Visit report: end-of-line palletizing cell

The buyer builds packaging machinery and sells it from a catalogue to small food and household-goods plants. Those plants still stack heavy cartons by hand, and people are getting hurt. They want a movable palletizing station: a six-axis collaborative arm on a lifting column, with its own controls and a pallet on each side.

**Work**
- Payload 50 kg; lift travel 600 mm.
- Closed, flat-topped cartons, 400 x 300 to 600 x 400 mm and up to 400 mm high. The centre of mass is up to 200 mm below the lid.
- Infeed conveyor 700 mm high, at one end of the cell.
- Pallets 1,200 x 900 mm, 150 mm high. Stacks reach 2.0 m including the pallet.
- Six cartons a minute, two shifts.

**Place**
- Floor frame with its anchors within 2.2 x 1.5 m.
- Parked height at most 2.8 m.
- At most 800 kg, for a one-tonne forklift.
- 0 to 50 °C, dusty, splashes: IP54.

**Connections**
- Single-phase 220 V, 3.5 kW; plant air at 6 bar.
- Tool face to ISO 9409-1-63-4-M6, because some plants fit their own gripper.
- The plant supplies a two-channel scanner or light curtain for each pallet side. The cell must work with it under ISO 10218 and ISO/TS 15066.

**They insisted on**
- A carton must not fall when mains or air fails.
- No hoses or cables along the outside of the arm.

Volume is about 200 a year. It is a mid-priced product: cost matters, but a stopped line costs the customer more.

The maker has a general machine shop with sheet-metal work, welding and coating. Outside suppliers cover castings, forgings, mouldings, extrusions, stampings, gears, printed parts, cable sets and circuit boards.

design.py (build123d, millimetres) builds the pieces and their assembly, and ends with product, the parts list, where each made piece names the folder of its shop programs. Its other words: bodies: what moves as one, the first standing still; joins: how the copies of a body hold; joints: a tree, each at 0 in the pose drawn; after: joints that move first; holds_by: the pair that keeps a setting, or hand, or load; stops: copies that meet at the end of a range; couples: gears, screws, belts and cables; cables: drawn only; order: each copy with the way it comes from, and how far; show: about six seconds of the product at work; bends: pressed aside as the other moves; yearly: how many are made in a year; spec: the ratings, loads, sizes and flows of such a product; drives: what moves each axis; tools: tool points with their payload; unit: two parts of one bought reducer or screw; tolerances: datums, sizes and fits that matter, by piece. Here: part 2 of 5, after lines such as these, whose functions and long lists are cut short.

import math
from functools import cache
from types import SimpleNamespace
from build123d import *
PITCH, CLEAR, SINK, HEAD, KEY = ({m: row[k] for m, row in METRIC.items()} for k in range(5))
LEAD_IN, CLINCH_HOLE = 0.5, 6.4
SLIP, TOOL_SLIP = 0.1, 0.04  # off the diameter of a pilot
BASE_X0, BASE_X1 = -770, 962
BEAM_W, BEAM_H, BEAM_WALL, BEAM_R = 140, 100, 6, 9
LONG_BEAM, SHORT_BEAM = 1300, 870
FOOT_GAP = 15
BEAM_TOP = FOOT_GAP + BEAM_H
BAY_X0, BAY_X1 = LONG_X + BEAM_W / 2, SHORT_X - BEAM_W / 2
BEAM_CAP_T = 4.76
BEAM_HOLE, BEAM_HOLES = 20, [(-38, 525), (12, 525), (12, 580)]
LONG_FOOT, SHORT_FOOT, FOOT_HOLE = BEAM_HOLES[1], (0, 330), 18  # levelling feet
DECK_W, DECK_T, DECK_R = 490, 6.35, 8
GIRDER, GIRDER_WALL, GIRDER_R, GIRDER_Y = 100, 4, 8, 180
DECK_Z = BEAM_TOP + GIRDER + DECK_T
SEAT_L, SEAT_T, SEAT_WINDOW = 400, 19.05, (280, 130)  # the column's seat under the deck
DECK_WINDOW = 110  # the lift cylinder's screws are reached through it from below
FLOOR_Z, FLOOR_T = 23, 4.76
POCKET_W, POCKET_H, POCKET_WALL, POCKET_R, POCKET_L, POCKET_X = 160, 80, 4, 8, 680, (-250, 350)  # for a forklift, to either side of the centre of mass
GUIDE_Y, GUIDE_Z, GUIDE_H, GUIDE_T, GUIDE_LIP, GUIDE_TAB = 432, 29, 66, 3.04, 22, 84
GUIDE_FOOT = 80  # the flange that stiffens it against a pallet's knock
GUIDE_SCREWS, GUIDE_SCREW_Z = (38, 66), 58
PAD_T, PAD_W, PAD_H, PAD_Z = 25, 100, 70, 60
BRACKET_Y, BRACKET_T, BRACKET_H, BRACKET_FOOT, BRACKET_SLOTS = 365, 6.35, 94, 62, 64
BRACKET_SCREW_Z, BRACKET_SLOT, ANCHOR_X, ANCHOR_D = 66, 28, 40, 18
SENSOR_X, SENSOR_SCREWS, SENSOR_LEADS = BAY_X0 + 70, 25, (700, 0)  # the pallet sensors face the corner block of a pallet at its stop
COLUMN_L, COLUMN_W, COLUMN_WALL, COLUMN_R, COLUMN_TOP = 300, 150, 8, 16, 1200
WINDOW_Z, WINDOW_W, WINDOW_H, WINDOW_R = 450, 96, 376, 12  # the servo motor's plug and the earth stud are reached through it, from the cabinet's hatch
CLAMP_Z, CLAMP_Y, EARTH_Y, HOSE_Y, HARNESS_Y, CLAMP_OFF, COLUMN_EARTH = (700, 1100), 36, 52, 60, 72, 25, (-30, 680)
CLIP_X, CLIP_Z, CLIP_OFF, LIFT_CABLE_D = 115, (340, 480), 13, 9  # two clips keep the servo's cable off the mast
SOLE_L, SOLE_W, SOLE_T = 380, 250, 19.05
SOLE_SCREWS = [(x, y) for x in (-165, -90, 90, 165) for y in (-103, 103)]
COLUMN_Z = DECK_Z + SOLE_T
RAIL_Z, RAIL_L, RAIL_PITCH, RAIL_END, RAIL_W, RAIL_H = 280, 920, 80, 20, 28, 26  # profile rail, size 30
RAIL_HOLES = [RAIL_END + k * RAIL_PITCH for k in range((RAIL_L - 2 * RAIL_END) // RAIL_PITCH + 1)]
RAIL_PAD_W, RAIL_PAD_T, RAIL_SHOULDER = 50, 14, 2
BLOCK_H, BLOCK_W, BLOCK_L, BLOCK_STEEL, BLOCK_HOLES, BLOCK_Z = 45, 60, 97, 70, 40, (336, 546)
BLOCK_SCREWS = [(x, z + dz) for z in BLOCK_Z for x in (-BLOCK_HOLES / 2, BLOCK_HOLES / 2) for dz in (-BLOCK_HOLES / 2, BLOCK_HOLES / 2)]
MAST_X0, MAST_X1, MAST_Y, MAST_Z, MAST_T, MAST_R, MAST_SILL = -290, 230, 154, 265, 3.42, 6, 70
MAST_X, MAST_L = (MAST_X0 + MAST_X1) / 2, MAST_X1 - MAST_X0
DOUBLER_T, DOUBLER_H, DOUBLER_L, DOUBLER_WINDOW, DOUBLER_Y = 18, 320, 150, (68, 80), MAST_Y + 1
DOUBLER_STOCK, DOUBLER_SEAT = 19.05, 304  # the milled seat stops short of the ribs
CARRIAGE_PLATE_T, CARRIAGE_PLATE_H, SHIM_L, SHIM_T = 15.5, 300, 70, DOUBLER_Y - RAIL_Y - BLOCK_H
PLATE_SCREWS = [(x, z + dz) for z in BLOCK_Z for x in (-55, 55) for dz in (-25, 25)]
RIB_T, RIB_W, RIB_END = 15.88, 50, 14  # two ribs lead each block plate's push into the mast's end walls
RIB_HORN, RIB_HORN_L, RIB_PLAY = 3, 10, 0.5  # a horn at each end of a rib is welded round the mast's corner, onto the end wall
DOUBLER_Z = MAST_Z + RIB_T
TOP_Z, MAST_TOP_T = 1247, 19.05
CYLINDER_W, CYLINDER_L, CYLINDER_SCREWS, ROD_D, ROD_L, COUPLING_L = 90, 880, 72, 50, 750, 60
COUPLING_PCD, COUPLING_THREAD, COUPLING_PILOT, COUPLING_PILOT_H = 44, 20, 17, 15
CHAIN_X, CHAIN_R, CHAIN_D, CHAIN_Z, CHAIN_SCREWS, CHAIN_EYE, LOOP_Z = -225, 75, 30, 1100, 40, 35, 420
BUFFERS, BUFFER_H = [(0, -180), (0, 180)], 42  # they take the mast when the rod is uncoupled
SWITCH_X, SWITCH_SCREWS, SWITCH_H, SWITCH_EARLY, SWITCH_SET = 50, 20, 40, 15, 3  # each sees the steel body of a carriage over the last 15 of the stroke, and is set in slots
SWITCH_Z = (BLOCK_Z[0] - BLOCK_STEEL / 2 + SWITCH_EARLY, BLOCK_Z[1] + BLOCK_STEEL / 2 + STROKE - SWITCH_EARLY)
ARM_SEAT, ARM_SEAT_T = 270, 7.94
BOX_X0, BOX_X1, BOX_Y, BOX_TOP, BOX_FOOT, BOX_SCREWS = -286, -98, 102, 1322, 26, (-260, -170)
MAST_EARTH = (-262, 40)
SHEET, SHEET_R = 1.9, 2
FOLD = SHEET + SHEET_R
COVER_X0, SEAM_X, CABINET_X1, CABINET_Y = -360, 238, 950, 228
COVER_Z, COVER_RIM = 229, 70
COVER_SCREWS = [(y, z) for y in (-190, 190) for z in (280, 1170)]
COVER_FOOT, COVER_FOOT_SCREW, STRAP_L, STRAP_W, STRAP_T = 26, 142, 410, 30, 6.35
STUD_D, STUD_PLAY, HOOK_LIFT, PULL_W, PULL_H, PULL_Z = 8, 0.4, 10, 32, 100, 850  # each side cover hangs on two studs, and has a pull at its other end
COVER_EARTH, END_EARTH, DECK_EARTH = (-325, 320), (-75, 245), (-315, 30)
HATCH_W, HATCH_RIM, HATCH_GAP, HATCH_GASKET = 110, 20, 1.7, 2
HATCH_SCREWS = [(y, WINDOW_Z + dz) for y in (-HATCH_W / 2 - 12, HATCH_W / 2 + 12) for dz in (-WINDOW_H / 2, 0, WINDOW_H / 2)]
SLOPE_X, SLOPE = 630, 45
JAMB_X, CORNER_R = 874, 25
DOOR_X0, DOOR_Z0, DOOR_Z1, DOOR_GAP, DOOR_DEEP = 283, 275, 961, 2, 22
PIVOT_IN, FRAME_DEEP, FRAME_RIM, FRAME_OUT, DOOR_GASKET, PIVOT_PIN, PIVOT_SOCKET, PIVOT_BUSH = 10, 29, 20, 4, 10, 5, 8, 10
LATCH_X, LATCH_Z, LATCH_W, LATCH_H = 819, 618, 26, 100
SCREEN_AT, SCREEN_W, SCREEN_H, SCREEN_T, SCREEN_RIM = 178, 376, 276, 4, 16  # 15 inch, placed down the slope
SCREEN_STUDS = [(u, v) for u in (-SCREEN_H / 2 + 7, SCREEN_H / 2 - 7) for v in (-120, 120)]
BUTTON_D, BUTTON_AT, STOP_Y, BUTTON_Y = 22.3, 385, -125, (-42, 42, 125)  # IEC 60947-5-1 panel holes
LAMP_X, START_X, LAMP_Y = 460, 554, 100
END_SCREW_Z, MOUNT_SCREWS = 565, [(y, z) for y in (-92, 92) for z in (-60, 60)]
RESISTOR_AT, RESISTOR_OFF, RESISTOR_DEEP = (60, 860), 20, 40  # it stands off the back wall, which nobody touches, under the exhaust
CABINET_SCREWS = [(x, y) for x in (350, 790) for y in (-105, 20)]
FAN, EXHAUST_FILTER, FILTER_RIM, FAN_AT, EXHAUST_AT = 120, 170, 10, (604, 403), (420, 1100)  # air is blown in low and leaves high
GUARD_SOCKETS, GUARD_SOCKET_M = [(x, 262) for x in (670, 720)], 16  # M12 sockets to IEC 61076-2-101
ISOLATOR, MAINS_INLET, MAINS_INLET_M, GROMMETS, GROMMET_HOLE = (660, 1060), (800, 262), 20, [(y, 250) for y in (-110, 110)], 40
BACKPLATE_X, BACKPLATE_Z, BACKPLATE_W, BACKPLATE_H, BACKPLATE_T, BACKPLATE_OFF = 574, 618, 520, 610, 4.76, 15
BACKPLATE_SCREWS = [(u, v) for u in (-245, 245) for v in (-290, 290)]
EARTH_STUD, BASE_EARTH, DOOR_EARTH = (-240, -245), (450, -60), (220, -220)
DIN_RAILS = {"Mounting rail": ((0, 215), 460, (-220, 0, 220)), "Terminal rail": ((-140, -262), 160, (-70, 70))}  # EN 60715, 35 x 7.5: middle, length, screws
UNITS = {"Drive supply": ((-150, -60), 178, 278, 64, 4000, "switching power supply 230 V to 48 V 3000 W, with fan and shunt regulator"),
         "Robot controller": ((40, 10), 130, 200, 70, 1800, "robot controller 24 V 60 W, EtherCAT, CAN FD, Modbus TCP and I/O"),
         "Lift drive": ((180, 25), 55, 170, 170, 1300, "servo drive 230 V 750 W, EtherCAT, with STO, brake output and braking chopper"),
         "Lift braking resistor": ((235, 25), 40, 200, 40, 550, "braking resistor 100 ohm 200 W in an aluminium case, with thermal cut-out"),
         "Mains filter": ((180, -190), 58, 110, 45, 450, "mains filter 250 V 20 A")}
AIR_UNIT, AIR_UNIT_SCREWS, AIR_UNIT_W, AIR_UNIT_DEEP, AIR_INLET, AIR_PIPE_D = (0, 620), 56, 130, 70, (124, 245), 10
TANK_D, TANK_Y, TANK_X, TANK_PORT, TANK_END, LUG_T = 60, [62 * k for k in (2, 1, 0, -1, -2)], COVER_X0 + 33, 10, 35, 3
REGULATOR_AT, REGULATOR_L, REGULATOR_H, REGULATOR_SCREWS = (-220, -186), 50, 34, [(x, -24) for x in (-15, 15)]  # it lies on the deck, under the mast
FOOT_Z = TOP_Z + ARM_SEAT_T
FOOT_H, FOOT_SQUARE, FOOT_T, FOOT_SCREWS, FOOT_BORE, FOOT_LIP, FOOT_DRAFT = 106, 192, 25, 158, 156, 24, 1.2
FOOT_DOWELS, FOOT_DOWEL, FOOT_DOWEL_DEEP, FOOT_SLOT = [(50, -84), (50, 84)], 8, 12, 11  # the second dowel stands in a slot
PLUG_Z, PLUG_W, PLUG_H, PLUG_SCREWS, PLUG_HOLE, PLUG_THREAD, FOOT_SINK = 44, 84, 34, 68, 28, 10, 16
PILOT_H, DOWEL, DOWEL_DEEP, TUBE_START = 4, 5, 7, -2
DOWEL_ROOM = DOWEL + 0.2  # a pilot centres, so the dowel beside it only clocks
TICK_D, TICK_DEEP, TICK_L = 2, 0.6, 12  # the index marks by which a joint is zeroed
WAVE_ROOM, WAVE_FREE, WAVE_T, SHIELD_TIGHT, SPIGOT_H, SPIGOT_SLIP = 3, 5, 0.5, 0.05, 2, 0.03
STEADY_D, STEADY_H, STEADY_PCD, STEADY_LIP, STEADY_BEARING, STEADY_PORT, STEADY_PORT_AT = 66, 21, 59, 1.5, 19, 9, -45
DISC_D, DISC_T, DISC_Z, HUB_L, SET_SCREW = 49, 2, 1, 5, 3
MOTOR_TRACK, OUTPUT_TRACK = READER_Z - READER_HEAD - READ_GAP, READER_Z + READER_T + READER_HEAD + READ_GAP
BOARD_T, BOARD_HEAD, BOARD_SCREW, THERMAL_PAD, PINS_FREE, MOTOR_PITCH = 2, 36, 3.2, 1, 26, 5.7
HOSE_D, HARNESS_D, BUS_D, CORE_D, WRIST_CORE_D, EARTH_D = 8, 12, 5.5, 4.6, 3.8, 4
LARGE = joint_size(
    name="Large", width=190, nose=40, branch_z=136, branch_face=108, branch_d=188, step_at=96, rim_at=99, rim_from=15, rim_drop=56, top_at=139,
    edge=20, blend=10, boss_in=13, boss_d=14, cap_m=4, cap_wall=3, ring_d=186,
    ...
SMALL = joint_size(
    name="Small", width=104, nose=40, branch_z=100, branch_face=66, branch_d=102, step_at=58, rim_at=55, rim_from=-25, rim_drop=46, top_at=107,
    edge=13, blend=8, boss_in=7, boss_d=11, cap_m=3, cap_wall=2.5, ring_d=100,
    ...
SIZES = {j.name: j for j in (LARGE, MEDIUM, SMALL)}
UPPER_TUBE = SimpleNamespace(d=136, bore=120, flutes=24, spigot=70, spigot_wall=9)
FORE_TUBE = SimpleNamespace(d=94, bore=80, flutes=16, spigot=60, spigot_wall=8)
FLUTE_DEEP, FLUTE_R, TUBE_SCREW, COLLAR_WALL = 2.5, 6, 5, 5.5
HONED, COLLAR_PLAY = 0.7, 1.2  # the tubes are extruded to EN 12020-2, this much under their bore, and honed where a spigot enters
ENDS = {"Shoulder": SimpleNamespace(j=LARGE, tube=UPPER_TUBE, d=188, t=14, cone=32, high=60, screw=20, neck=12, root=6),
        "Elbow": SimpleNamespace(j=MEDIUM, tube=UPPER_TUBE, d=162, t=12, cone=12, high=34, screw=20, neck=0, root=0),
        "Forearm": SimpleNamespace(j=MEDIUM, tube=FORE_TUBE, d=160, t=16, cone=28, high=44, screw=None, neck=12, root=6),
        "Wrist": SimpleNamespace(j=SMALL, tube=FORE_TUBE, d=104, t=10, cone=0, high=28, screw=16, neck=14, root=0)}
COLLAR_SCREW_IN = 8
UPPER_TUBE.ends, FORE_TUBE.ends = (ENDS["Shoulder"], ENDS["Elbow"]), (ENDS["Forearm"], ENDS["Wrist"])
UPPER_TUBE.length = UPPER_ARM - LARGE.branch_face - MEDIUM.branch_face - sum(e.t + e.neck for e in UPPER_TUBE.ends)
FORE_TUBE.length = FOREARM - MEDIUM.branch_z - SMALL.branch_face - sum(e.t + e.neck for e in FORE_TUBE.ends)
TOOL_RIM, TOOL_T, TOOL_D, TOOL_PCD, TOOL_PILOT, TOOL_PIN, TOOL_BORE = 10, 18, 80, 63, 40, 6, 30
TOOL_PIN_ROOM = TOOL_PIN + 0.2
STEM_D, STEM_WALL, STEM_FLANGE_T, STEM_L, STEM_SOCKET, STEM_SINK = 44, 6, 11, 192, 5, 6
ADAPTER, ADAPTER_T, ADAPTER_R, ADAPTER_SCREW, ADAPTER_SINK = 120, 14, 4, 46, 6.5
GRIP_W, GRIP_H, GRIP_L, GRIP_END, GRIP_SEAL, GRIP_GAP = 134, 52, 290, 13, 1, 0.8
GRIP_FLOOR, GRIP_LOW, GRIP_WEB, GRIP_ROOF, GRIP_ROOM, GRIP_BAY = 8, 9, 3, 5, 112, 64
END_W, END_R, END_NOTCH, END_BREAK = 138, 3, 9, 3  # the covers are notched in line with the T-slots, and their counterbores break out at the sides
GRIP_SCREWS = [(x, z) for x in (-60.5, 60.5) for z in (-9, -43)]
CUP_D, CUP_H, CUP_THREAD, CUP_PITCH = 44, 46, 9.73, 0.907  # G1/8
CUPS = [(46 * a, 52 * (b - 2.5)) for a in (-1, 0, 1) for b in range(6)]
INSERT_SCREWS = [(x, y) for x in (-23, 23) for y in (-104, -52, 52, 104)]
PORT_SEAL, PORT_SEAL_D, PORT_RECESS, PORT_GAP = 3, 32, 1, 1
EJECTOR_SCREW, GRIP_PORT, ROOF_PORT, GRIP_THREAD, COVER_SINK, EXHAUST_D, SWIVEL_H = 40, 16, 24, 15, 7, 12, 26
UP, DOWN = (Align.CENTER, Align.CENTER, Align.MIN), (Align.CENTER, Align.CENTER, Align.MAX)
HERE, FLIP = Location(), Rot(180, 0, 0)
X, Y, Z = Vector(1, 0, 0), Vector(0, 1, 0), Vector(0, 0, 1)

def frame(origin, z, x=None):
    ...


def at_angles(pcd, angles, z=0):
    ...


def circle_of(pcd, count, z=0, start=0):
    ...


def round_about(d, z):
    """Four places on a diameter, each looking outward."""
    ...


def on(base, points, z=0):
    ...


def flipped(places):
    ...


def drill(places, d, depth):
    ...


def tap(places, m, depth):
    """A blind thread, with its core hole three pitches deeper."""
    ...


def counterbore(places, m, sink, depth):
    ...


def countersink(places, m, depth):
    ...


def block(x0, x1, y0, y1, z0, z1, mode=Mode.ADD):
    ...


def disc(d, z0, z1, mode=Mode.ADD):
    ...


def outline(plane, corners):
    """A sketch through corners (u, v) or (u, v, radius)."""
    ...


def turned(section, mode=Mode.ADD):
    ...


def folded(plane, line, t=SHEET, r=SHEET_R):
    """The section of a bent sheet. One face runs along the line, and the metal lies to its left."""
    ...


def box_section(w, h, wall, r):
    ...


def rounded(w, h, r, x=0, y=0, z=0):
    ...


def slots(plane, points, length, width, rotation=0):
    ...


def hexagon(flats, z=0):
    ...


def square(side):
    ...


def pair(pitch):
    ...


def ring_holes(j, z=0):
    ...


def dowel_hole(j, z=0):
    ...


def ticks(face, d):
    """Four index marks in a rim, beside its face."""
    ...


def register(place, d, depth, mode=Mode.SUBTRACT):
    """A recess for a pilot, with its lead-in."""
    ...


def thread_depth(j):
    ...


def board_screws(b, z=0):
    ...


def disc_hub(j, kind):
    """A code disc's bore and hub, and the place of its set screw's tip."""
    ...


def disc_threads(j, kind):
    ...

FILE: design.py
@cache
def make_code_disc(size, kind):
    j = SIZES[size]
    bore, hub, tip = disc_hub(j, kind)
    back, end = OUTPUT_TRACK + DISC_T, j.steady_end + HUB_L
    motor = [(bore, DISC_Z, 0.3), (hub, DISC_Z), (hub, MOTOR_TRACK - DISC_T), (DISC_D, MOTOR_TRACK - DISC_T), (DISC_D, MOTOR_TRACK), (bore, MOTOR_TRACK)]
    output = [(bore, OUTPUT_TRACK, LEAD_IN), (DISC_D, OUTPUT_TRACK), (DISC_D, back), (hub + 2, back), (hub + 2, STEADY_BEARING), (hub, STEADY_BEARING), (hub, end, 0.3), (bore, end)]
    with BuildPart() as ring:
        turned(motor if kind == "motor" else output)
        drill(*disc_threads(j, kind)[0])
    return ring.part


@cache
def make_thermal_pad(size):
    b = SIZES[size].board
    with BuildPart() as pad:
        block(-b.carrier_w / 2, b.carrier_w / 2, -b.h, -BOARD_HEAD - 1, -THERMAL_PAD, 0)
        drill(board_screws(b), CLEAR[3], THERMAL_PAD)
    return pad.part


# Foot, tubes, flanges and collars
def plug_face():
    return frame((-FOOT_SQUARE / 2, 0, PLUG_Z), (-1, 0, 0), (0, 1, 0))


def foot_body(low, top, face=0):
    """The outside of the foot's casting, with the pad of the connector."""
    lean = math.tan(math.radians(FOOT_DRAFT))
    with BuildPart() as body:
        extrude(rounded(FOOT_SQUARE, FOOT_SQUARE, 5, z=low), FOOT_T - low, taper=FOOT_DRAFT)
        with Locations((0, 0, FOOT_T)):
            Cone(LARGE.ring_d / 2 + (FOOT_H - FOOT_T) * lean, LARGE.ring_d / 2 - (top - FOOT_H) * lean, top - FOOT_T, align=UP)
        pad = rounded(40, PLUG_W + 8, 4, x=20 - FOOT_SQUARE / 2 - face, z=low)
        extrude(pad, PLUG_Z + PLUG_H / 2 + 3 - low, taper=FOOT_DRAFT)
    return body.part


def foot_room(low, top, bore):
    return [(0, low), (FOOT_BORE, low), (FOOT_BORE, FOOT_H - FOOT_LIP - 14), (bore, FOOT_H - FOOT_LIP), (bore, top), (0, top)]


FOOT_PAD = 3  # the connector's pad is cast this much proud


@cache
def make_arm_foot():
    j = LARGE
    with BuildPart() as foot:
        add(foot_body(-3, FOOT_H, FOOT_PAD))
        block(-FOOT_SQUARE, FOOT_SQUARE, -FOOT_SQUARE, FOOT_SQUARE, -5, 0, Mode.SUBTRACT)
        block(-FOOT_SQUARE, -FOOT_SQUARE / 2, -FOOT_SQUARE, FOOT_SQUARE, 0, FOOT_H, Mode.SUBTRACT)
        turned(foot_room(0, FOOT_H, j.passage_d), Mode.SUBTRACT)
        register(Pos(0, 0, FOOT_H), j.pilot_d, PILOT_H + 1)
        tap(ring_holes(j, FOOT_H), j.ring_m, thread_depth(j))
        drill(dowel_hole(j, FOOT_H), DOWEL_ROOM, DOWEL_DEEP)
        counterbore(on(HERE, square(FOOT_SCREWS), FOOT_T), 16, FOOT_SINK, FOOT_T)
        drill(flipped(on(HERE, FOOT_DOWELS[:1])), FOOT_DOWEL, FOOT_DOWEL_DEEP)
        extrude(slots(Plane.XY, FOOT_DOWELS[1:], FOOT_SLOT, FOOT_DOWEL + SPIGOT_SLIP, 90), FOOT_DOWEL_DEEP, mode=Mode.SUBTRACT)
        drill(ticks(Pos(0, 0, FOOT_H), j.ring_d), TICK_D, TICK_L)
        drill([plug_face()], PLUG_HOLE, 26)
        tap(on(plug_face(), pair(PLUG_SCREWS)), 4, PLUG_THREAD)
    return foot.part


def flutes(tube):
    """The centres of the flutes' arcs."""
    return circle_of(tube.d + 2 * (FLUTE_R - FLUTE_DEEP), tube.flutes, 0, 180 / tube.flutes)


def tube_screws(tube):
    first, last = (e.high - COLLAR_SCREW_IN - e.neck for e in tube.ends)
    return round_about(tube.d, first) + round_about(tube.d, tube.length - last)


def fluted_section(tube):
    with BuildSketch() as section:
        Circle(tube.d / 2)
        Circle((tube.bore - HONED) / 2, mode=Mode.SUBTRACT)
        with Locations(*flutes(tube)):
            Circle(FLUTE_R, mode=Mode.SUBTRACT)
    return section.face()


def tube_seats(tube):
    return [(0, tube.spigot + 3), (tube.length - tube.spigot - 3, tube.length)]


def fluted_tube(tube):
    with BuildPart() as part:
        extrude(fluted_section(tube), tube.length, dir=Z)
        for seat in tube_seats(tube):
            disc(tube.bore, *seat, Mode.SUBTRACT)
        drill(tube_screws(tube), CLEAR[TUBE_SCREW], (tube.d - tube.bore) / 2 + 1)
    return part.part


@cache
def make_upper_tube():
    return fluted_tube(UPPER_TUBE)


@cache
def make_forearm_tube():
    return fluted_tube(FORE_TUBE)


def neck_root(e):
    return e.tube.bore + 2, e.t


def flange_section(e):
    """On a branch the flange has a pilot; on a reducer's ring, a recess."""
    spigot, top = e.tube.bore - 0.4, e.t + e.neck + e.tube.spigot
    bore = e.tube.bore - 2 * e.tube.spigot_wall
    if e.j is SMALL:
        bore = e.j.passage_d
    pilot = [(bore, -PILOT_H), (e.j.pilot_d - SLIP, -PILOT_H, LEAD_IN), (e.j.pilot_d - SLIP, 0)]
    recess = [(bore, PILOT_H + 1), (e.j.pilot_d, PILOT_H + 1), (e.j.pilot_d, 0, LEAD_IN)]
    neck = [neck_root(e), (neck_root(e)[0], e.t + e.neck)] if e.neck else []
    return [*(pilot if e.screw else recess), (e.d, 0, LEAD_IN), (e.d, e.t, LEAD_IN), *neck, (spigot, e.t + e.neck), (spigot, top, 1), (bore, top, 1)]


def flange_sink(e):
    return e.j.ring_m + 0.5


def spigot_screws(e):
    return round_about(e.tube.bore, e.t + e.high - COLLAR_SCREW_IN)


def flange_dowel(e):
    return Rot(0, 0, e.j.dowel_at * (1 if e.screw else -1)) * Pos(e.j.ring_pcd / 2, 0, 0) * FLIP


@cache
def make_tube_flange(end):
    e = ENDS[end]
    with BuildPart() as flange:
        turned(flange_section(e))
        if e.root:
            fillet(flange.edges().filter_by(GeomType.CIRCLE).filter_by_position(Axis.Z, e.t - 0.1, e.t + 0.1).sort_by(SortBy.RADIUS)[0], e.root)
        if e.screw:
            counterbore(ring_holes(e.j, e.t), e.j.ring_m, flange_sink(e), e.t)
        else:
            drill(ring_holes(e.j, e.t), e.j.ring_m, e.t)
        drill([flange_dowel(e)], DOWEL if e.screw else DOWEL_ROOM, DOWEL_DEEP)
        drill(spigot_screws(e), TUBE_SCREW, e.tube.spigot_wall + 2)
    return flange.part


def collar_section(e):
    bore, sleeve = e.tube.d + COLLAR_PLAY, e.tube.d + 2 * COLLAR_WALL
    cone = [(e.d - 1, 0), (e.d - 1, 1), (sleeve, e.cone)] if e.cone else [(sleeve, 0, LEAD_IN)]
    return [(bore, 0, LEAD_IN), *cone, (sleeve, e.high, 1), (bore, e.high, LEAD_IN)]


def collar_screws(e):
    return round_about(e.tube.d + 2 * COLLAR_WALL, e.high - COLLAR_SCREW_IN)


@cache
def make_collar(end):
    e = ENDS[end]
    with BuildPart() as collar:
        turned(collar_section(e))
        countersink(collar_screws(e), TUBE_SCREW, COLLAR_WALL + 1)
    return collar.part


# Tool flange, stem and gripper
def tool_flange_section():
    j = SMALL
    return [(TOOL_BORE, -PILOT_H - 1), (j.pilot_d, -PILOT_H - 1), (j.pilot_d, 0, LEAD_IN), (j.ring_d, 0, LEAD_IN), (j.ring_d, -TOOL_RIM, LEAD_IN), (TOOL_D, -TOOL_RIM),
            (TOOL_D, -TOOL_T, LEAD_IN), (TOOL_PILOT, -TOOL_T, LEAD_IN), (TOOL_PILOT, 6 - TOOL_T), (TOOL_BORE, 6 - TOOL_T)]


def tool_holes(z):
    return circle_of(TOOL_PCD, 4, z, 45)


@cache
def make_tool_flange():
    with BuildPart() as flange:
        turned(tool_flange_section())
        drill(ring_holes(SMALL), SMALL.ring_m, TOOL_RIM + TOOL_T)
        drill(dowel_hole(SMALL), DOWEL_ROOM, DOWEL_DEEP)
        drill(tool_holes(0), 6, TOOL_T)
        drill(flipped(at_angles(TOOL_PCD, [0], -TOOL_T)), TOOL_PIN, DOWEL_DEEP)
    return flange.part


def stem_flange_section():
    return [(TOOL_BORE, -PILOT_H), (TOOL_PILOT - TOOL_SLIP, -PILOT_H, LEAD_IN), (TOOL_PILOT - TOOL_SLIP, 0), (TOOL_D, 0, LEAD_IN), (TOOL_D, STEM_FLANGE_T, 1),
            (STEM_D + 0.2, STEM_FLANGE_T, LEAD_IN), (STEM_D + 0.2, STEM_FLANGE_T - STEM_SOCKET), (TOOL_BORE, STEM_FLANGE_T - STEM_SOCKET)]


@cache
def make_stem_flange():
    with BuildPart() as flange:
        turned(stem_flange_section())
        counterbore(tool_holes(STEM_FLANGE_T), 6, STEM_SINK, STEM_FLANGE_T)
        drill(flipped(at_angles(TOOL_PCD, [0])), TOOL_PIN_ROOM, DOWEL_DEEP)
    return flange.part


STEM_TUBE_L = STEM_L - 2 * (STEM_FLANGE_T - STEM_SOCKET)


@cache
def make_stem_tube():
    with BuildPart() as tube:
        disc(STEM_D, 0, STEM_TUBE_L)
        disc(STEM_D - 2 * STEM_WALL, 0, STEM_TUBE_L, Mode.SUBTRACT)
    return tube.part


@cache
def make_adapter_plate():
    with BuildPart() as plate:
        extrude(rounded(ADAPTER, ADAPTER, ADAPTER_R), ADAPTER_T)
        register(Pos(0, 0, ADAPTER_T), TOOL_PILOT, PILOT_H + 1)
        disc(TOOL_BORE, 0, ADAPTER_T, Mode.SUBTRACT)
        drill(tool_holes(ADAPTER_T), 6, ADAPTER_T)
        drill(at_angles(TOOL_PCD, [0], ADAPTER_T), TOOL_PIN, DOWEL_DEEP)
        counterbore(on(HERE, square(2 * ADAPTER_SCREW), ADAPTER_T), 6, ADAPTER_SINK, ADAPTER_T)
    return plate.part


FILM_Z = GRIP_FLOOR - GRIP_H
BAY_Z = FILM_Z + GRIP_LOW + GRIP_WEB
T_SLOT = (8, 3, 16, 9)  # mouth, lip, width, depth


def grip_section():
    """The extrusion, with its top on z = 0: a vacuum room, the ejector's bay, two T-slots and a groove on each side."""
    mouth, lip, wide, deep = T_SLOT
    with BuildSketch() as section:
        with Locations((0, -GRIP_H / 2)):
            RectangleRounded(GRIP_W, GRIP_H, 2)
        with Locations((0, FILM_Z + GRIP_LOW / 2)):
            RectangleRounded(GRIP_ROOM, GRIP_LOW, 0.5, mode=Mode.SUBTRACT)
        with Locations((0, (BAY_Z - GRIP_ROOF) / 2)):
            RectangleRounded(GRIP_BAY, -BAY_Z - GRIP_ROOF, 1, mode=Mode.SUBTRACT)
        for side in (-1, 1):
            with Locations((side * ADAPTER_SCREW, -lip / 2)):
                Rectangle(mouth, lip, mode=Mode.SUBTRACT)
            with Locations((side * ADAPTER_SCREW, -(lip + deep) / 2)):
                Rectangle(wide, deep - lip, mode=Mode.SUBTRACT)
            with Locations((side * ADAPTER_SCREW, (BAY_Z - deep - 4) / 2)):
                RectangleRounded(20, -BAY_Z - deep - 4, 2, mode=Mode.SUBTRACT)
            with Locations((side * GRIP_W / 2, -GRIP_H / 2)):
                RectangleRounded(10, 10, 1, mode=Mode.SUBTRACT)
    return section.face()


def grip_ends():
    return [frame((0, side * GRIP_L / 2, 0), (0, side, 0), (-side, 0, 0)) for side in (-1, 1)]


def cup_holes():
    return flipped(on(HERE, CUPS, -GRIP_H))


def insert_screws():
    return flipped(on(HERE, INSERT_SCREWS, -GRIP_H))


def ejector_screws(z=0):
    return on(HERE, [(0, -EJECTOR_SCREW), (0, EJECTOR_SCREW)], z)


@cache
def make_gripper_profile():
    with BuildPart() as profile:
        extrude(Plane.XZ * grip_section(), GRIP_L / 2, both=True)
        drill(cup_holes(), CUP_THREAD, GRIP_FLOOR)
        drill([HERE], GRIP_PORT, GRIP_WEB - BAY_Z)  # vacuum through the web
        drill([HERE], ROOF_PORT, GRIP_ROOF)  # air and the tool's cable through the roof
        countersink(ejector_screws(), 4, GRIP_ROOF)
        countersink(insert_screws(), 3, GRIP_FLOOR)
        for end in grip_ends():
            tap(on(end, GRIP_SCREWS), 5, GRIP_THREAD)
    return profile.part


EXHAUST = [(x, -19) for x in (-20, 0, 20)]


def end_notches(z):
    return on(HERE, pair(2 * ADAPTER_SCREW), z)


def end_breaks(z):
    return on(HERE, [(math.copysign(END_W / 2 - END_BREAK, x), y) for x, y in GRIP_SCREWS], z)


def end_plate(thick, exhaust, sink=0):
    with BuildPart() as plate:
        extrude(rounded(END_W if sink else GRIP_W, GRIP_H, END_R, y=-GRIP_H / 2), thick)
        drill(on(HERE, GRIP_SCREWS, thick), CLEAR[5], thick)
        drill(end_notches(thick), END_NOTCH, thick)
        if sink:
            drill(on(HERE, GRIP_SCREWS, thick) + end_breaks(thick), SINK[5], sink)
        if exhaust:
            drill(on(HERE, EXHAUST, thick), EXHAUST_D, thick)
    return plate.part


@cache
def make_end_cover():
    return end_plate(GRIP_END, False, COVER_SINK)


@cache
def make_exhaust_cover():
    return end_plate(GRIP_END, True, COVER_SINK)


@cache
def make_end_gasket():
    return end_plate(GRIP_SEAL, True)


FILM_T, INSERT_T = 0.5, 6


@cache
def make_valve_film():  # a restrictor over each cup
    with BuildPart() as film:
        extrude(rounded(GRIP_ROOM - 1.4, GRIP_L - 0.6, 2), FILM_T)
        drill(on(HERE, CUPS, FILM_T), 1.5, FILM_T)
        drill(on(HERE, INSERT_SCREWS, FILM_T), CLEAR[3], FILM_T)
    return film.part


@cache
def make_gripper_insert():  # clamps the film, and fills the vacuum room but for a gap under the web
    with BuildPart() as insert:
        extrude(rounded(GRIP_ROOM - 1.4, GRIP_L - 0.6, 2), INSERT_T)
        drill(on(HERE, CUPS, INSERT_T), 6, INSERT_T)
        drill(on(HERE, INSERT_SCREWS, INSERT_T), 3, INSERT_T)
    return insert.part


def ejector_threads():
    return [(ejector_screws(-GRIP_ROOF), 4, 10)]


@cache
def make_ejector():
    with BuildPart() as ejector:
        block(-30, 30, -70, 90, BAY_Z + PORT_GAP, -GRIP_ROOF)
        with Locations(frame((0, 90, (BAY_Z + PORT_GAP - GRIP_ROOF) / 2), (0, 1, 0))):
            Cylinder(12, 45, align=UP)  # silencer
        drill(*ejector_threads()[0])
        drill([Pos(0, 0, -GRIP_ROOF)], CUP_THREAD, 9)
        drill([Pos(0, 0, BAY_Z + PORT_GAP) * FLIP], 14, 8)
        drill([Pos(0, 0, BAY_Z + PORT_GAP) * FLIP], PORT_SEAL_D, PORT_RECESS)
    return ejector.part


@cache
def make_air_swivel():
    with BuildPart() as swivel:
        turned([(5, -7), (CUP_THREAD, -7), (CUP_THREAD, 0), (12, 0), (12, 12), (14, 12), (14, SWIVEL_H, 1), (HOSE_D, SWIVEL_H), (HOSE_D, 12), (5, 12)])
        extrude(hexagon(13, 6), 5)
        disc(5, 0, 12, Mode.SUBTRACT)
    return swivel.part


@cache
def make_suction_cup():
    with BuildPart() as cup:
        turned([(4, 7.5), (CUP_THREAD, 7.5), (CUP_THREAD, 0), (20, 0), (20, -6), (CUP_D - 10, -8), (CUP_D, -14), (CUP_D, -24), (CUP_D - 16, -31), (CUP_D - 2, -36),
                (CUP_D - 16, -40), (CUP_D, 1 - CUP_H), (CUP_D, -CUP_H), (CUP_D - 3, -CUP_H), (CUP_D - 22, -40), (CUP_D - 22, -30), (CUP_D - 5, -23), (CUP_D - 5, -15), (4, -9)])
    return cup.part


@cache
def make_slot_nut():
    with BuildPart() as nut:
        block(-7.5, 7.5, -10, 10, -5, 0)
        block(-3.8, 3.8, -10, 10, 0, 2)
        disc(6, -5, 2, Mode.SUBTRACT)
    return nut.part


@cache
def make_foot_connector():
    with BuildPart() as plug:
        extrude(rounded(PLUG_W, PLUG_H, 4), 4)
        extrude(rounded(PLUG_W - 28, PLUG_H, 5), 48)
        drill(on(HERE, pair(PLUG_SCREWS), 4), CLEAR[4], 4)
        disc(PLUG_HOLE - 2, 0, 48, Mode.SUBTRACT)
    return plug.part


# Base: each beam lies along its own z, with its width along x
def beam_feet(foot):
    return [frame((foot[0], -BEAM_H / 2, end * foot[1]), -Y) for end in (-1, 1)]


def beam_threads(bracket_side):
    return [frame((-bracket_side * BEAM_W / 2, GUIDE_SCREW_Z - FOOT_GAP - BEAM_H / 2, end * (GUIDE_Y - u)), X * -bracket_side) for end in (-1, 1) for u in GUIDE_SCREWS]


def beam_holes():
    return [frame((x, BEAM_H / 2, end * y), Y) for end in (-1, 1) for x, y in BEAM_HOLES]


def beam(length, foot, bracket_side):
    """Its y is up. The guides screw to one side, the pads of the floor brackets are welded to the other."""
    with BuildPart() as part:
        extrude(box_section(BEAM_W, BEAM_H, BEAM_WALL, BEAM_R), length / 2 - BEAM_CAP_T, both=True)
        drill(beam_feet(foot), FOOT_HOLE, BEAM_WALL)
        drill(beam_threads(bracket_side), 6, BEAM_WALL)
        if length == LONG_BEAM:
            drill(beam_holes(), BEAM_HOLE, BEAM_WALL)
    return part.part


@cache
def make_long_beam():
    return beam(LONG_BEAM, LONG_FOOT, -1)


@cache
def make_short_beam():
    return beam(SHORT_BEAM, SHORT_FOOT, 1)


@cache
def make_beam_cap():
    with BuildPart() as cap:
        extrude(rounded(BEAM_W, BEAM_H, BEAM_R), BEAM_CAP_T)
    return cap.part


DECK_END_T = 6.35
GIRDER_L = BASE_X1 - BASE_X0 - 2 * DECK_END_T


def sensor_threads():
    return [frame((0, -GIRDER / 2, SENSOR_X + u - (BASE_X0 + BASE_X1) / 2), -Y) for u, v in pair(SENSOR_SCREWS)]


@cache
def make_girder():
    with BuildPart() as girder:
        extrude(box_section(GIRDER, GIRDER, GIRDER_WALL, GIRDER_R), GIRDER_L / 2, both=True)
        drill(sensor_threads(), 4, GIRDER_WALL)
    return girder.part


def deck_threads():
    return [*CABINET_SCREWS, BASE_EARTH, DECK_EARTH, *BUFFERS, *cover_foot_screws(), *[(REGULATOR_AT[0] + x, REGULATOR_AT[1] + y) for x, y in REGULATOR_SCREWS]]


def cover_foot_screws():
    return [(COVER_X0 - COVER_FOOT + 10, y) for y in (-COVER_FOOT_SCREW, COVER_FOOT_SCREW)]


@cache
def make_deck():
    y = DECK_W / 2
    with BuildPart() as deck:
        section = folded(Plane.YZ.offset(BASE_X0), [(y, BEAM_TOP), (y, DECK_Z), (-y, DECK_Z), (-y, BEAM_TOP)], DECK_T, DECK_R)
        extrude(section, BASE_X1 - BASE_X0)
        drill(on(HERE, SOLE_SCREWS, DECK_Z), CLEAR[12], DECK_T)
        drill(on(HERE, deck_threads(), DECK_Z), 6, DECK_T)
        drill([Pos(*SENSOR_LEADS, DECK_Z)], GROMMET_HOLE + 10, DECK_T)
        extrude(rounded(DECK_WINDOW, DECK_WINDOW, 12, z=DECK_Z), -DECK_T, mode=Mode.SUBTRACT)
    return deck.part


@cache
def make_deck_end():
    y = DECK_W / 2 - DECK_T
    with BuildPart() as plate:
        extrude(outline(Plane.XY, [(-y, 0), (y, 0), (y, GIRDER, DECK_R), (-y, GIRDER, DECK_R)]), DECK_END_T)
    return plate.part


@cache
def make_fork_pocket():
    with BuildPart() as pocket:
        extrude(box_section(POCKET_W, POCKET_H, POCKET_WALL, POCKET_R), POCKET_L / 2, both=True)
    return pocket.part


@cache
def make_column_seat():
    with BuildPart() as seat:
        extrude(rounded(SEAT_L, 2 * GIRDER_Y - GIRDER, 5), SEAT_T)
        extrude(rounded(*SEAT_WINDOW, 30), SEAT_T, mode=Mode.SUBTRACT)
        drill(on(HERE, SOLE_SCREWS, SEAT_T), 12, SEAT_T)
    return seat.part


@cache
def make_floor_plate():
    with BuildPart() as plate:
        block(BAY_X0, BAY_X1, BEAM_CAP_T - SHORT_BEAM / 2, SHORT_BEAM / 2 - BEAM_CAP_T, 0, FLOOR_T)
    return plate.part


GUIDE_L = BAY_X1 - BAY_X0


def guide_screws():
    return [frame((end * (GUIDE_L / 2 - GUIDE_T), u, GUIDE_SCREW_Z - GUIDE_Z), (-end, 0, 0)) for end in (-1, 1) for u in GUIDE_SCREWS]


@cache
def make_pallet_guide():
    x, fold = GUIDE_L / 2, 2 * GUIDE_T
    with BuildPart() as guide:
        extrude(folded(Plane.XY.offset(fold), [(-x, GUIDE_TAB), (-x, 0), (x, 0), (x, GUIDE_TAB)], GUIDE_T, GUIDE_T), GUIDE_H - 2 * fold)
        extrude(folded(Plane.YZ, [(GUIDE_LIP, GUIDE_H), (0, GUIDE_H), (0, 0), (GUIDE_FOOT, 0)], GUIDE_T, GUIDE_T), x - fold, both=True)
        drill(guide_screws(), 7, GUIDE_T)
    return guide.part


def pad_threads():
    return on(Pos(0, BRACKET_SCREW_Z - PAD_Z, PAD_T), pair(BRACKET_SLOTS))

@cache
def make_bracket_pad():
    with BuildPart() as pad:
        Box(PAD_W, PAD_H, PAD_T, align=UP)
        drill(pad_threads(), 12, PAD_T)
    return pad.part


@cache
def make_floor_bracket():
    with BuildPart() as bracket:
        extrude(folded(Plane.XZ, [(0, BRACKET_H), (0, 0), (BRACKET_FOOT, 0)], BRACKET_T, 8), PAD_W / 2, both=True)
        fillet(bracket.edges().filter_by(Axis.Z).group_by(Axis.X)[-1], 16)
        fillet(bracket.edges().filter_by(Axis.X).group_by(Axis.Z)[-1], 6)
        places = [(u, BRACKET_SCREW_Z) for u in (-BRACKET_SLOTS / 2, BRACKET_SLOTS / 2)]
        extrude(slots(Plane.YZ, places, BRACKET_SLOT + 12, 13, 90), BRACKET_T, mode=Mode.SUBTRACT)
        drill([Pos(ANCHOR_X, 0, BRACKET_T)], ANCHOR_D, BRACKET_T)  # M16 floor anchor
    return bracket.part


# Lift
def cylinder_screws():
    return flipped(on(HERE, square(CYLINDER_SCREWS)))


@cache
def make_column_sole():
    with BuildPart() as sole:
        extrude(rounded(SOLE_L, SOLE_W, 10), SOLE_T)
        drill(on(HERE, SOLE_SCREWS, SOLE_T), CLEAR[12], SOLE_T)
        countersink(cylinder_screws(), 8, SOLE_T)
    return sole.part


def switch_places():
    return [frame((SWITCH_X, COLUMN_W / 2, z), (0, 1, 0), (1, 0, 0)) for z in SWITCH_Z]


def switch_threads():
    return [p for place in switch_places() for p in on(place, pair(SWITCH_SCREWS))]


def clip_places():
    return [frame((CLIP_X, -COLUMN_W / 2, z), -Y, X) for z in CLIP_Z]


def chain_anchor():
    return frame((-COLUMN_L / 2, CHAIN_R - CHAIN_EYE, CHAIN_Z), (-1, 0, 0), (0, 0, 1))


def column_back(y, z):
    return frame((COLUMN_L / 2, y, z), X, Y)


def back_threads():
    return [column_back(CLAMP_Y, z) for z in CLAMP_Z] + [column_back(*COLUMN_EARTH)]


@cache
def make_column():
    with BuildPart() as column:
        extrude(Pos(0, 0, COLUMN_Z) * box_section(COLUMN_L, COLUMN_W, COLUMN_WALL, COLUMN_R), COLUMN_TOP - COLUMN_Z)
        drill(switch_threads() + clip_places(), 4, COLUMN_WALL)
        drill(on(chain_anchor(), pair(CHAIN_SCREWS)), 6, COLUMN_WALL)
        drill(back_threads(), 6, COLUMN_WALL)
        extrude(column_back(0, WINDOW_Z) * rounded(WINDOW_W, WINDOW_H, WINDOW_R), -COLUMN_WALL, mode=Mode.SUBTRACT)
    return column.part


@cache
def make_rail_pad():
    with BuildPart() as pad:
        block(0, RAIL_L, -RAIL_PAD_W / 2, RAIL_PAD_W / 2, -RAIL_PAD_T, 0)
        block(0, RAIL_L, RAIL_W / 2, RAIL_PAD_W / 2, 0, RAIL_SHOULDER)  # the shoulder that sets the rail
        drill([Pos(x, 0, 0) for x in RAIL_HOLES], 8, RAIL_PAD_T)
    return pad.part


def mast_half(side):
    x, y = MAST_L / 2, side * MAST_Y
    line = [(x, 0), (x, y), (-x, y), (-x, 0)]
    with BuildPart() as half:
        extrude(folded(Plane.XY.offset(MAST_Z), line[::side], MAST_T, MAST_R), TOP_Z - MAST_TOP_T - MAST_Z)
        block(-MAST_X - DOUBLER_L / 2, DOUBLER_L / 2 - MAST_X, 0, y, DOUBLER_Z, DOUBLER_Z + DOUBLER_H, Mode.SUBTRACT)
        sill, head = MAST_Z + MAST_SILL, WINDOW_Z + WINDOW_H / 2  # in line with the column's window
        extrude(frame((x, 0, (sill + head) / 2), X, Y) * rounded(HATCH_W, head - sill, WINDOW_R), -MAST_T, mode=Mode.SUBTRACT)
    return half.part


@cache
def make_near_mast_half():
    return mast_half(-1)


@cache
def make_far_mast_half():
    return mast_half(1)


def block_blank():
    with BuildPart() as blank:
        block(-DOUBLER_L / 2, DOUBLER_L / 2, DOUBLER_Z, DOUBLER_Z + DOUBLER_H, -DOUBLER_T, DOUBLER_STOCK - DOUBLER_T)
        for z in BLOCK_Z:
            extrude(rounded(*DOUBLER_WINDOW, 4, y=z), DOUBLER_STOCK, both=True, mode=Mode.SUBTRACT)
    return blank.part


@cache
def make_block_plate():
    middle = sum(BLOCK_Z) / 2
    with BuildPart() as plate:
        add(block_blank())
        block(-DOUBLER_L, DOUBLER_L, middle - DOUBLER_SEAT / 2, middle + DOUBLER_SEAT / 2, 0, DOUBLER_STOCK, Mode.SUBTRACT)
        drill(on(HERE, PLATE_SCREWS), 12, DOUBLER_T)
    return plate.part


@cache
def make_carriage_plate():
    with BuildPart() as plate:
        extrude(rounded(DOUBLER_L - 4, CARRIAGE_PLATE_H, 5, y=sum(BLOCK_Z) / 2), CARRIAGE_PLATE_T)
        drill(on(HERE, BLOCK_SCREWS, CARRIAGE_PLATE_T), CLEAR[8], CARRIAGE_PLATE_T)
        drill(on(HERE, PLATE_SCREWS, CARRIAGE_PLATE_T), CLEAR[12], CARRIAGE_PLATE_T)
    return plate.part


@cache
def make_mast_rib():
    y, tip, half = MAST_Y, MAST_Y - RIB_HORN_L, DOUBLER_L / 2
    left, right = ([(x + side * RIB_PLAY, y, MAST_R + MAST_T), (x + side * RIB_PLAY, tip), (x + side * RIB_HORN, tip), (x + side * RIB_HORN, y + RIB_END, 4)]
                   for x, side in ((MAST_X0, -1), (MAST_X1, 1)))
    with BuildPart() as rib:
        extrude(outline(Plane.XY, [*right, (half, y + RIB_W, 40), (-half, y + RIB_W, 40), *left[::-1]]), RIB_T)
    return rib.part


@cache
def make_carriage_shim():  # ground in pairs to the gap measured between carriage and milled face
    with BuildPart() as shim:
        Box(SHIM_L, BLOCK_W, SHIM_T, align=UP)
        drill(on(HERE, square(BLOCK_HOLES), SHIM_T), CLEAR[8], SHIM_T)
    return shim.part


def box_screws():
    return [(x, BOX_Y + BOX_FOOT - 10) for x in BOX_SCREWS]


def chain_screws():
    return [(CHAIN_X + u, CHAIN_EYE - CHAIN_R) for u in (-CHAIN_SCREWS / 2, CHAIN_SCREWS / 2)]


def coupling_screws(z):
    return circle_of(COUPLING_PCD, 4, z, 45)


@cache
def make_mast_top():
    with BuildPart() as top:
        extrude(rounded(MAST_L, 2 * MAST_Y, MAST_R + MAST_T, MAST_X), MAST_TOP_T)
        drill(on(HERE, square(FOOT_SCREWS), MAST_TOP_T), 16, MAST_TOP_T)
        drill(on(HERE, FOOT_DOWELS, MAST_TOP_T), FOOT_DOWEL, FOOT_DOWEL_DEEP)
        drill([Pos(0, 0, MAST_TOP_T)], COUPLING_PILOT + 0.5, MAST_TOP_T)
        drill(coupling_screws(MAST_TOP_T), CLEAR[8], MAST_TOP_T)
        drill([Pos(CHAIN_X, -CHAIN_R, MAST_TOP_T)], 40, MAST_TOP_T)
        drill(on(HERE, [*box_screws(), *chain_screws(), MAST_EARTH], MAST_TOP_T), 6, MAST_TOP_T)
    return top.part


@cache
def make_arm_seat():
    with BuildPart() as seat:
        extrude(rounded(ARM_SEAT, ARM_SEAT, 5), ARM_SEAT_T)
        drill(on(HERE, square(FOOT_SCREWS), ARM_SEAT_T), CLEAR[16], ARM_SEAT_T)
        drill(on(HERE, FOOT_DOWELS, ARM_SEAT_T), FOOT_DOWEL + 1, ARM_SEAT_T)
        disc(60, 0, ARM_SEAT_T, Mode.SUBTRACT)
    return seat.part


@cache
def make_cable_box():
    with BuildPart() as box:
        line = [(BOX_Y + BOX_FOOT, TOP_Z + SHEET), (BOX_Y, TOP_Z + SHEET), (BOX_Y, BOX_TOP), (-BOX_Y, BOX_TOP), (-BOX_Y, FOOT_Z + 0.5)]
        extrude(folded(Plane.YZ.offset(BOX_X0 + FOLD), line), BOX_X1 - BOX_X0 - FOLD)
        extrude(folded(Plane.XZ, [(BOX_X1, BOX_TOP), (BOX_X0, BOX_TOP), (BOX_X0, FOOT_Z)]), BOX_Y - FOLD, both=True)
        block(-ARM_SEAT / 2 - 2, 0, 0, ARM_SEAT, TOP_Z, FOOT_Z + 2, Mode.SUBTRACT)
        drill(on(HERE, box_screws(), TOP_Z + SHEET), CLEAR[6], SHEET)
    return box.part


# Column cover
COVER_L = SEAM_X - COVER_X0


def cover_side(rear):
    """Its outer face lies on y = 0; rear is the end that hangs on the cabinet."""
    x = COVER_L / 2
    with BuildPart() as side:
        extrude(folded(Plane.XY.offset(COVER_Z), [(-x, COVER_RIM), (-x, 0), (x, 0), (x, COVER_RIM)]), TOP_Z - FOLD - COVER_Z)
        extrude(folded(Plane.YZ, [(COVER_RIM, TOP_Z), (0, TOP_Z), (0, COVER_Z)]), x - FOLD, both=True)
        r = (STUD_D + STUD_PLAY) / 2
        for y, z in COVER_SCREWS[2:]:  # hook slots
            v, top, low = CABINET_Y - y, z + STUD_D / 2, z - HOOK_LIFT
            slot = [(v - r, low - r - 1, r), (COVER_RIM, low - r - 1), (COVER_RIM, low + r), (v + r, low + r, 1), (v + r, top, r - 1), (v - r, top, r - 1)]
            extrude(outline(Plane.YZ.offset(rear * x), slot), SHEET, dir=(-rear, 0, 0), mode=Mode.SUBTRACT)
        extrude(frame((-rear * x, COVER_RIM / 2, PULL_Z), X * -rear, Y) * rounded(PULL_W, PULL_H, 3), -SHEET, mode=Mode.SUBTRACT)
        drill([frame((-rear * x, CABINET_Y - y, z), (-rear, 0, 0)) for y, z in COVER_SCREWS if y > 0], CLEAR[6], SHEET)
    return side.part


@cache
def make_near_cover():
    return cover_side(1)


@cache
def make_far_cover():
    return cover_side(-1)


@cache
def make_cover_end():
    line = [(MAST_X0 - 3, TOP_Z), (COVER_X0, TOP_Z), (COVER_X0, DECK_Z + SHEET), (COVER_X0 - COVER_FOOT, DECK_Z + SHEET)]
    with BuildPart() as end:
        extrude(folded(Plane.XZ, line), CABINET_Y - COVER_RIM, both=True)
        drill(on(HERE, cover_foot_screws(), DECK_Z + SHEET), CLEAR[6], SHEET)
        drill([air_inlet()], 21.5, SHEET)
        drill(on(air_unit(), pair(AIR_UNIT_SCREWS)), CLINCH_HOLE, SHEET)
    return end.part


def strap_threads():
    return [Pos(y, 0, STRAP_T) for y in (*sorted({y for y, z in COVER_SCREWS}), *TANK_Y)]


@cache
def make_cover_strap():
    with BuildPart() as strap:
        extrude(rounded(STRAP_L, STRAP_W, 4), STRAP_T)
        drill(strap_threads(), 6, STRAP_T)
    return strap.part


def air_inlet():
    return frame((COVER_X0, *AIR_INLET), -X)


def air_unit():
    return frame((COVER_X0, *AIR_UNIT), -X, -Y)


# Cabinet
FALL = math.tan(math.radians(SLOPE))
INNER_Y = CABINET_Y - SHEET


def under_top(x):
    """The height of the top panel's underside."""
    return min(TOP_Z - SHEET, TOP_Z - (x - SLOPE_X) * FALL - SHEET / math.cos(math.radians(SLOPE)))


def console(down, y=0):
    """A place on the slope, looking outward, with x down the slope."""
    return Pos(SLOPE_X, y, TOP_Z) * Rot(0, SLOPE, 0) * Pos(down, 0, 0)


def side_outline():
    knee = SLOPE_X - SHEET * math.tan(math.radians(SLOPE / 2))
    return outline(Plane.XY, [(SEAM_X, DECK_Z), (JAMB_X, DECK_Z), (JAMB_X, under_top(JAMB_X)), (knee, TOP_Z - SHEET, SHEET_R), (SEAM_X, TOP_Z - SHEET)])


@cache
def make_door_side():
    with BuildPart() as side:
        extrude(side_outline(), SHEET)
        block(DOOR_X0, CABINET_X1, DOOR_Z0, DOOR_Z1, 0, SHEET, Mode.SUBTRACT)
    return side.part


def filter_screws(size):
    return square(size + 2 * FILTER_RIM)


def filter_cutout(size, x, y):
    extrude(rounded(size + 4, size + 4, 4, x, y), SHEET, mode=Mode.SUBTRACT)
    drill(on(Pos(x, y, SHEET), filter_screws(size)), CLEAR[4], SHEET)


@cache
def make_far_side():
    with BuildPart() as side:
        extrude(side_outline(), SHEET)
        filter_cutout(FAN, *FAN_AT)
        filter_cutout(EXHAUST_FILTER, *EXHAUST_AT)
        drill(on(HERE, GUARD_SOCKETS, SHEET), GUARD_SOCKET_M + 0.3, SHEET)
        drill([Pos(*ISOLATOR, SHEET)], BUTTON_D, SHEET)
        drill([Pos(*MAINS_INLET, SHEET)], MAINS_INLET_M + 0.3, SHEET)
        drill(on(Pos(BACKPLATE_X, BACKPLATE_Z, SHEET), BACKPLATE_SCREWS), CLEAR[6], SHEET)
    return side.part


@cache
def make_back_wall():
    with BuildPart() as wall:
        block(-INNER_Y, INNER_Y, DECK_Z, TOP_Z - SHEET, 0, SHEET)
        drill(on(HERE, COVER_SCREWS + HATCH_SCREWS, SHEET), CLINCH_HOLE, SHEET)
        drill(on(HERE, GROMMETS, SHEET), GROMMET_HOLE, SHEET)
        drill(on(Pos(*RESISTOR_AT, SHEET), MOUNT_SCREWS), CLEAR[4], SHEET)
        extrude(rounded(HATCH_W, WINDOW_H, WINDOW_R, y=WINDOW_Z), SHEET, mode=Mode.SUBTRACT)
    return wall.part


def hatch_sheet(t):
    with BuildPart() as sheet:
        extrude(rounded(HATCH_W + 2 * HATCH_RIM, WINDOW_H + 2 * HATCH_RIM, 6, y=WINDOW_Z), t)
        drill(on(HERE, HATCH_SCREWS, t), CLEAR[5], t)
    return sheet.part


@cache
def make_hatch():
    return hatch_sheet(SHEET)


@cache
def make_hatch_gasket():
    with BuildPart() as gasket:
        add(hatch_sheet(HATCH_GASKET))
        extrude(rounded(HATCH_W, WINDOW_H, WINDOW_R, y=WINDOW_Z), HATCH_GASKET, mode=Mode.SUBTRACT)
    return gasket.part


@cache
def make_cabinet_floor():
    x0, x1, r = SEAM_X + SHEET, CABINET_X1 - SHEET, CORNER_R - SHEET
    with BuildPart() as floor:
        extrude(outline(Plane.XY, [(x0, -INNER_Y), (x1, -INNER_Y, r), (x1, INNER_Y, r), (x0, INNER_Y)]), SHEET)
        drill(on(HERE, [*CABINET_SCREWS, BASE_EARTH], SHEET), CLEAR[6], SHEET)
        drill([Pos(*SENSOR_LEADS, SHEET)], GROMMET_HOLE, SHEET)
    return floor.part


def corner_cut(side):
    """What the slope takes off a round corner; the cut stands square to the sheet."""
    x, y = CABINET_X1 - CORNER_R, side * (CABINET_Y - CORNER_R)
    sections = []
    for angle in range(0, 91, 10):
        way = Vector(math.cos(math.radians(angle)), side * math.sin(math.radians(angle)))
        low = under_top(x + CORNER_R * way.X)
        plane = Plane((x, y, 0), x_dir=way, z_dir=way.cross(Vector(0, 0, 1)))
        sections.append(outline(plane, [(CORNER_R - 5, low), (CORNER_R + 3, low), (CORNER_R + 3, TOP_Z), (CORNER_R - 5, TOP_Z)]))
    return Solid.make_loft([s.outer_wire() for s in sections])


def end_face():
    return frame((CABINET_X1, 0, END_SCREW_Z), (1, 0, 0), (0, 1, 0))


ENABLING = end_face() * Pos(0, 215, 0)  # the enabling switch's holder, above the drive buffer


@cache
def make_end_panel():
    x, y = CABINET_X1 - CORNER_R, CABINET_Y - CORNER_R
    line = [(JAMB_X, -CABINET_Y), (CABINET_X1, -CABINET_Y), (CABINET_X1, CABINET_Y), (JAMB_X, CABINET_Y)]
    with BuildPart() as panel:
        extrude(folded(Plane.XY.offset(DECK_Z), line, SHEET, CORNER_R - SHEET), under_top(JAMB_X) + 10 - DECK_Z)
        extrude(outline(Plane.XZ, [(JAMB_X, under_top(JAMB_X)), (x, under_top(x)), (x, TOP_Z), (JAMB_X, TOP_Z)]), CABINET_Y, both=True, mode=Mode.SUBTRACT)
        block(x, CABINET_X1, -y, y, under_top(CABINET_X1), TOP_Z, Mode.SUBTRACT)
        add([corner_cut(-1), corner_cut(1)], mode=Mode.SUBTRACT)
        drill(on(end_face(), MOUNT_SCREWS), CLEAR[4], SHEET)
        drill([ENABLING], BUTTON_D, SHEET)
    return panel.part


def top_controls(x):
    return [Pos(x, y, TOP_Z) for y in (-LAMP_Y, LAMP_Y)]


HORN = Pos(LAMP_X, 0, TOP_Z)


SLOPE_L = (CABINET_X1 - SLOPE_X) / math.cos(math.radians(SLOPE)) + SHEET * FALL


@cache
def make_top_panel():
    foot = console(SLOPE_L).position
    with BuildPart() as panel:
        extrude(folded(Plane.XZ, [(foot.X, foot.Z), (SLOPE_X, TOP_Z), (SEAM_X, TOP_Z)]), CABINET_Y, both=True)
        fillet([e for e in panel.edges() if abs(e.length - SHEET) < 0.01 and e.center().X > JAMB_X], CORNER_R + 4)
        extrude(console(SCREEN_AT) * rounded(SCREEN_H - 2 * SCREEN_RIM, SCREEN_W - 2 * SCREEN_RIM, 3), -SHEET, mode=Mode.SUBTRACT)
        drill(on(console(SCREEN_AT), SCREEN_STUDS), CLEAR[4], SHEET)
        drill([console(BUTTON_AT, y) for y in (STOP_Y, *BUTTON_Y)] + top_controls(LAMP_X) + top_controls(START_X) + [HORN], BUTTON_D, SHEET)
    return panel.part


OPENING_W, OPENING_H = JAMB_X - DOOR_X0, DOOR_Z1 - DOOR_Z0
DOOR_W, DOOR_H = OPENING_W - 2 * DOOR_GAP, OPENING_H - 2 * DOOR_GAP
FRAME_W, FRAME_H = OPENING_W + 2 * FRAME_OUT, OPENING_H + 2 * FRAME_OUT
OPENING = frame(((DOOR_X0 + JAMB_X) / 2, -CABINET_Y, (DOOR_Z0 + DOOR_Z1) / 2), (0, 1, 0), (-1, 0, 0))  # z points into the cabinet, y is up
PIVOT_U = DOOR_W / 2 - PIVOT_IN
LATCH_AT = ((DOOR_X0 + JAMB_X) / 2 - LATCH_X, LATCH_Z - (DOOR_Z0 + DOOR_Z1) / 2)


def pan(w, h, floor, rim):
    """A sheet on z = floor with four flanges that reach z = rim."""
    # The corner reliefs are welded shut and dressed before coating, but drawn open
    way = 1 if rim > floor else -1
    for plane, half, reach in ((Plane.XZ, w / 2, h / 2), (Plane.YZ, h / 2, w / 2)):
        extrude(folded(plane, [(-half, rim), (-half, floor), (half, floor), (half, rim)][::way]), reach - FOLD, both=True)


def pivots(height):
    return [frame((PIVOT_U, end * height / 2, PIVOT_IN), (0, end, 0)) for end in (-1, 1)]


@cache
def make_door():
    with BuildPart() as door:
        pan(DOOR_W, DOOR_H, 0, DOOR_DEEP)
        extrude(rounded(LATCH_W - 4, LATCH_H - 4, 1, *LATCH_AT), SHEET, mode=Mode.SUBTRACT)
        drill(pivots(DOOR_H), CLEAR[PIVOT_PIN], SHEET)
    return door.part


@cache
def make_door_frame():
    with BuildPart() as rebate:
        pan(FRAME_W, FRAME_H, FRAME_DEEP + SHEET, SHEET)
        extrude(rounded(OPENING_W - 2 * FRAME_RIM, OPENING_H - 2 * FRAME_RIM, 6, z=FRAME_DEEP), SHEET, mode=Mode.SUBTRACT)
        drill(pivots(FRAME_H), PIVOT_SOCKET, SHEET)
    return rebate.part


@cache
def make_door_gasket():
    with BuildPart() as gasket:
        extrude(rounded(OPENING_W - 1, OPENING_H - 1, 2, z=FRAME_DEEP), -DOOR_GASKET)
        extrude(rounded(OPENING_W - 21, OPENING_H - 21, 2, z=FRAME_DEEP), -DOOR_GASKET, mode=Mode.SUBTRACT)
    return gasket.part


def ears(w, h):
    return [(-w / 2 + 10, h / 2 + 8), (w / 2 - 10, -h / 2 - 8), (w / 2 - 10, h / 2 + 8), (-w / 2 + 10, -h / 2 - 8)][:4 if w > 120 else 2]


def unit_holes(units):
    return [(u + x, v + y) for (u, v), w, h, *rest in units.values() for x, y in ears(w, h)]


def rail_holes():
    return [(u + du, v) for (u, v), length, holes in DIN_RAILS.values() for du in holes]


def backplate_threads():
    return on(HERE, unit_holes(UNITS) + rail_holes())


@cache
def make_backplate():
    with BuildPart() as plate:
        extrude(rounded(BACKPLATE_W, BACKPLATE_H, 5), -BACKPLATE_T)
        u, v = FAN_AT[0] - BACKPLATE_X, FAN_AT[1] - BACKPLATE_Z
        extrude(rounded(FAN + 50, FAN + 150, 10, u, v - 50), -BACKPLATE_T, mode=Mode.SUBTRACT)  # round the inlet fan
        drill(on(HERE, BACKPLATE_SCREWS), CLEAR[6], BACKPLATE_T)
        drill(backplate_threads(), 4, BACKPLATE_T)
        drill(on(HERE, [EARTH_STUD]), 6, BACKPLATE_T)
    return plate.part


# Bought parts of base, lift and cabinet
@cache
def make_cap_screw(m, length):
    with BuildPart() as screw:
        turned([(0, -length), (m, -length, m / 12), (m, 0), (HEAD[m], 0), (HEAD[m], m, m / 10), (0, m)])
        extrude(hexagon(KEY[m], m), -0.55 * m, mode=Mode.SUBTRACT)
    return screw.part


@cache
def make_button_screw(m, length):
    head, high = {4: (7.6, 2.2), 6: (10.5, 3.3)}[m]
    with BuildPart() as screw:
        turned([(0, -length), (m, -length, m / 12), (m, 0), (head, 0), (head, 0.15 * high), (0.85 * head, 0.55 * high), (0.5 * head, high), (0, high)])
        extrude(hexagon(KEY[m - 1], high), -0.6 * high, mode=Mode.SUBTRACT)
    return screw.part


@cache
def make_countersunk_screw(m, length):
    with BuildPart() as screw:
        turned([(0, -length), (m, -length, m / 12), (m, -0.62 * m), (2.24 * m, 0), (0, 0)])
        extrude(hexagon({3: 2, 4: 2.5, 5: 3, 8: 5}[m]), -0.4 * m, mode=Mode.SUBTRACT)
    return screw.part


@cache
def make_set_screw(m, length):
    with BuildPart() as screw:
        turned([(0, -length), (m, -length, m / 6), (m, 0), (0, 0)])
        extrude(hexagon(m / 2), -0.4 * length, mode=Mode.SUBTRACT)
    return screw.part


@cache
def make_nut(m, flats, high):
    with BuildPart() as nut:
        extrude(hexagon(flats), high)
        disc(m, 0, high, Mode.SUBTRACT)
    return nut.part


@cache
def make_dowel(d, length):
    with BuildPart() as pin:
        turned([(0, 0), (d, 0, 0.4), (d, length, 0.4), (0, length)])
    return pin.part
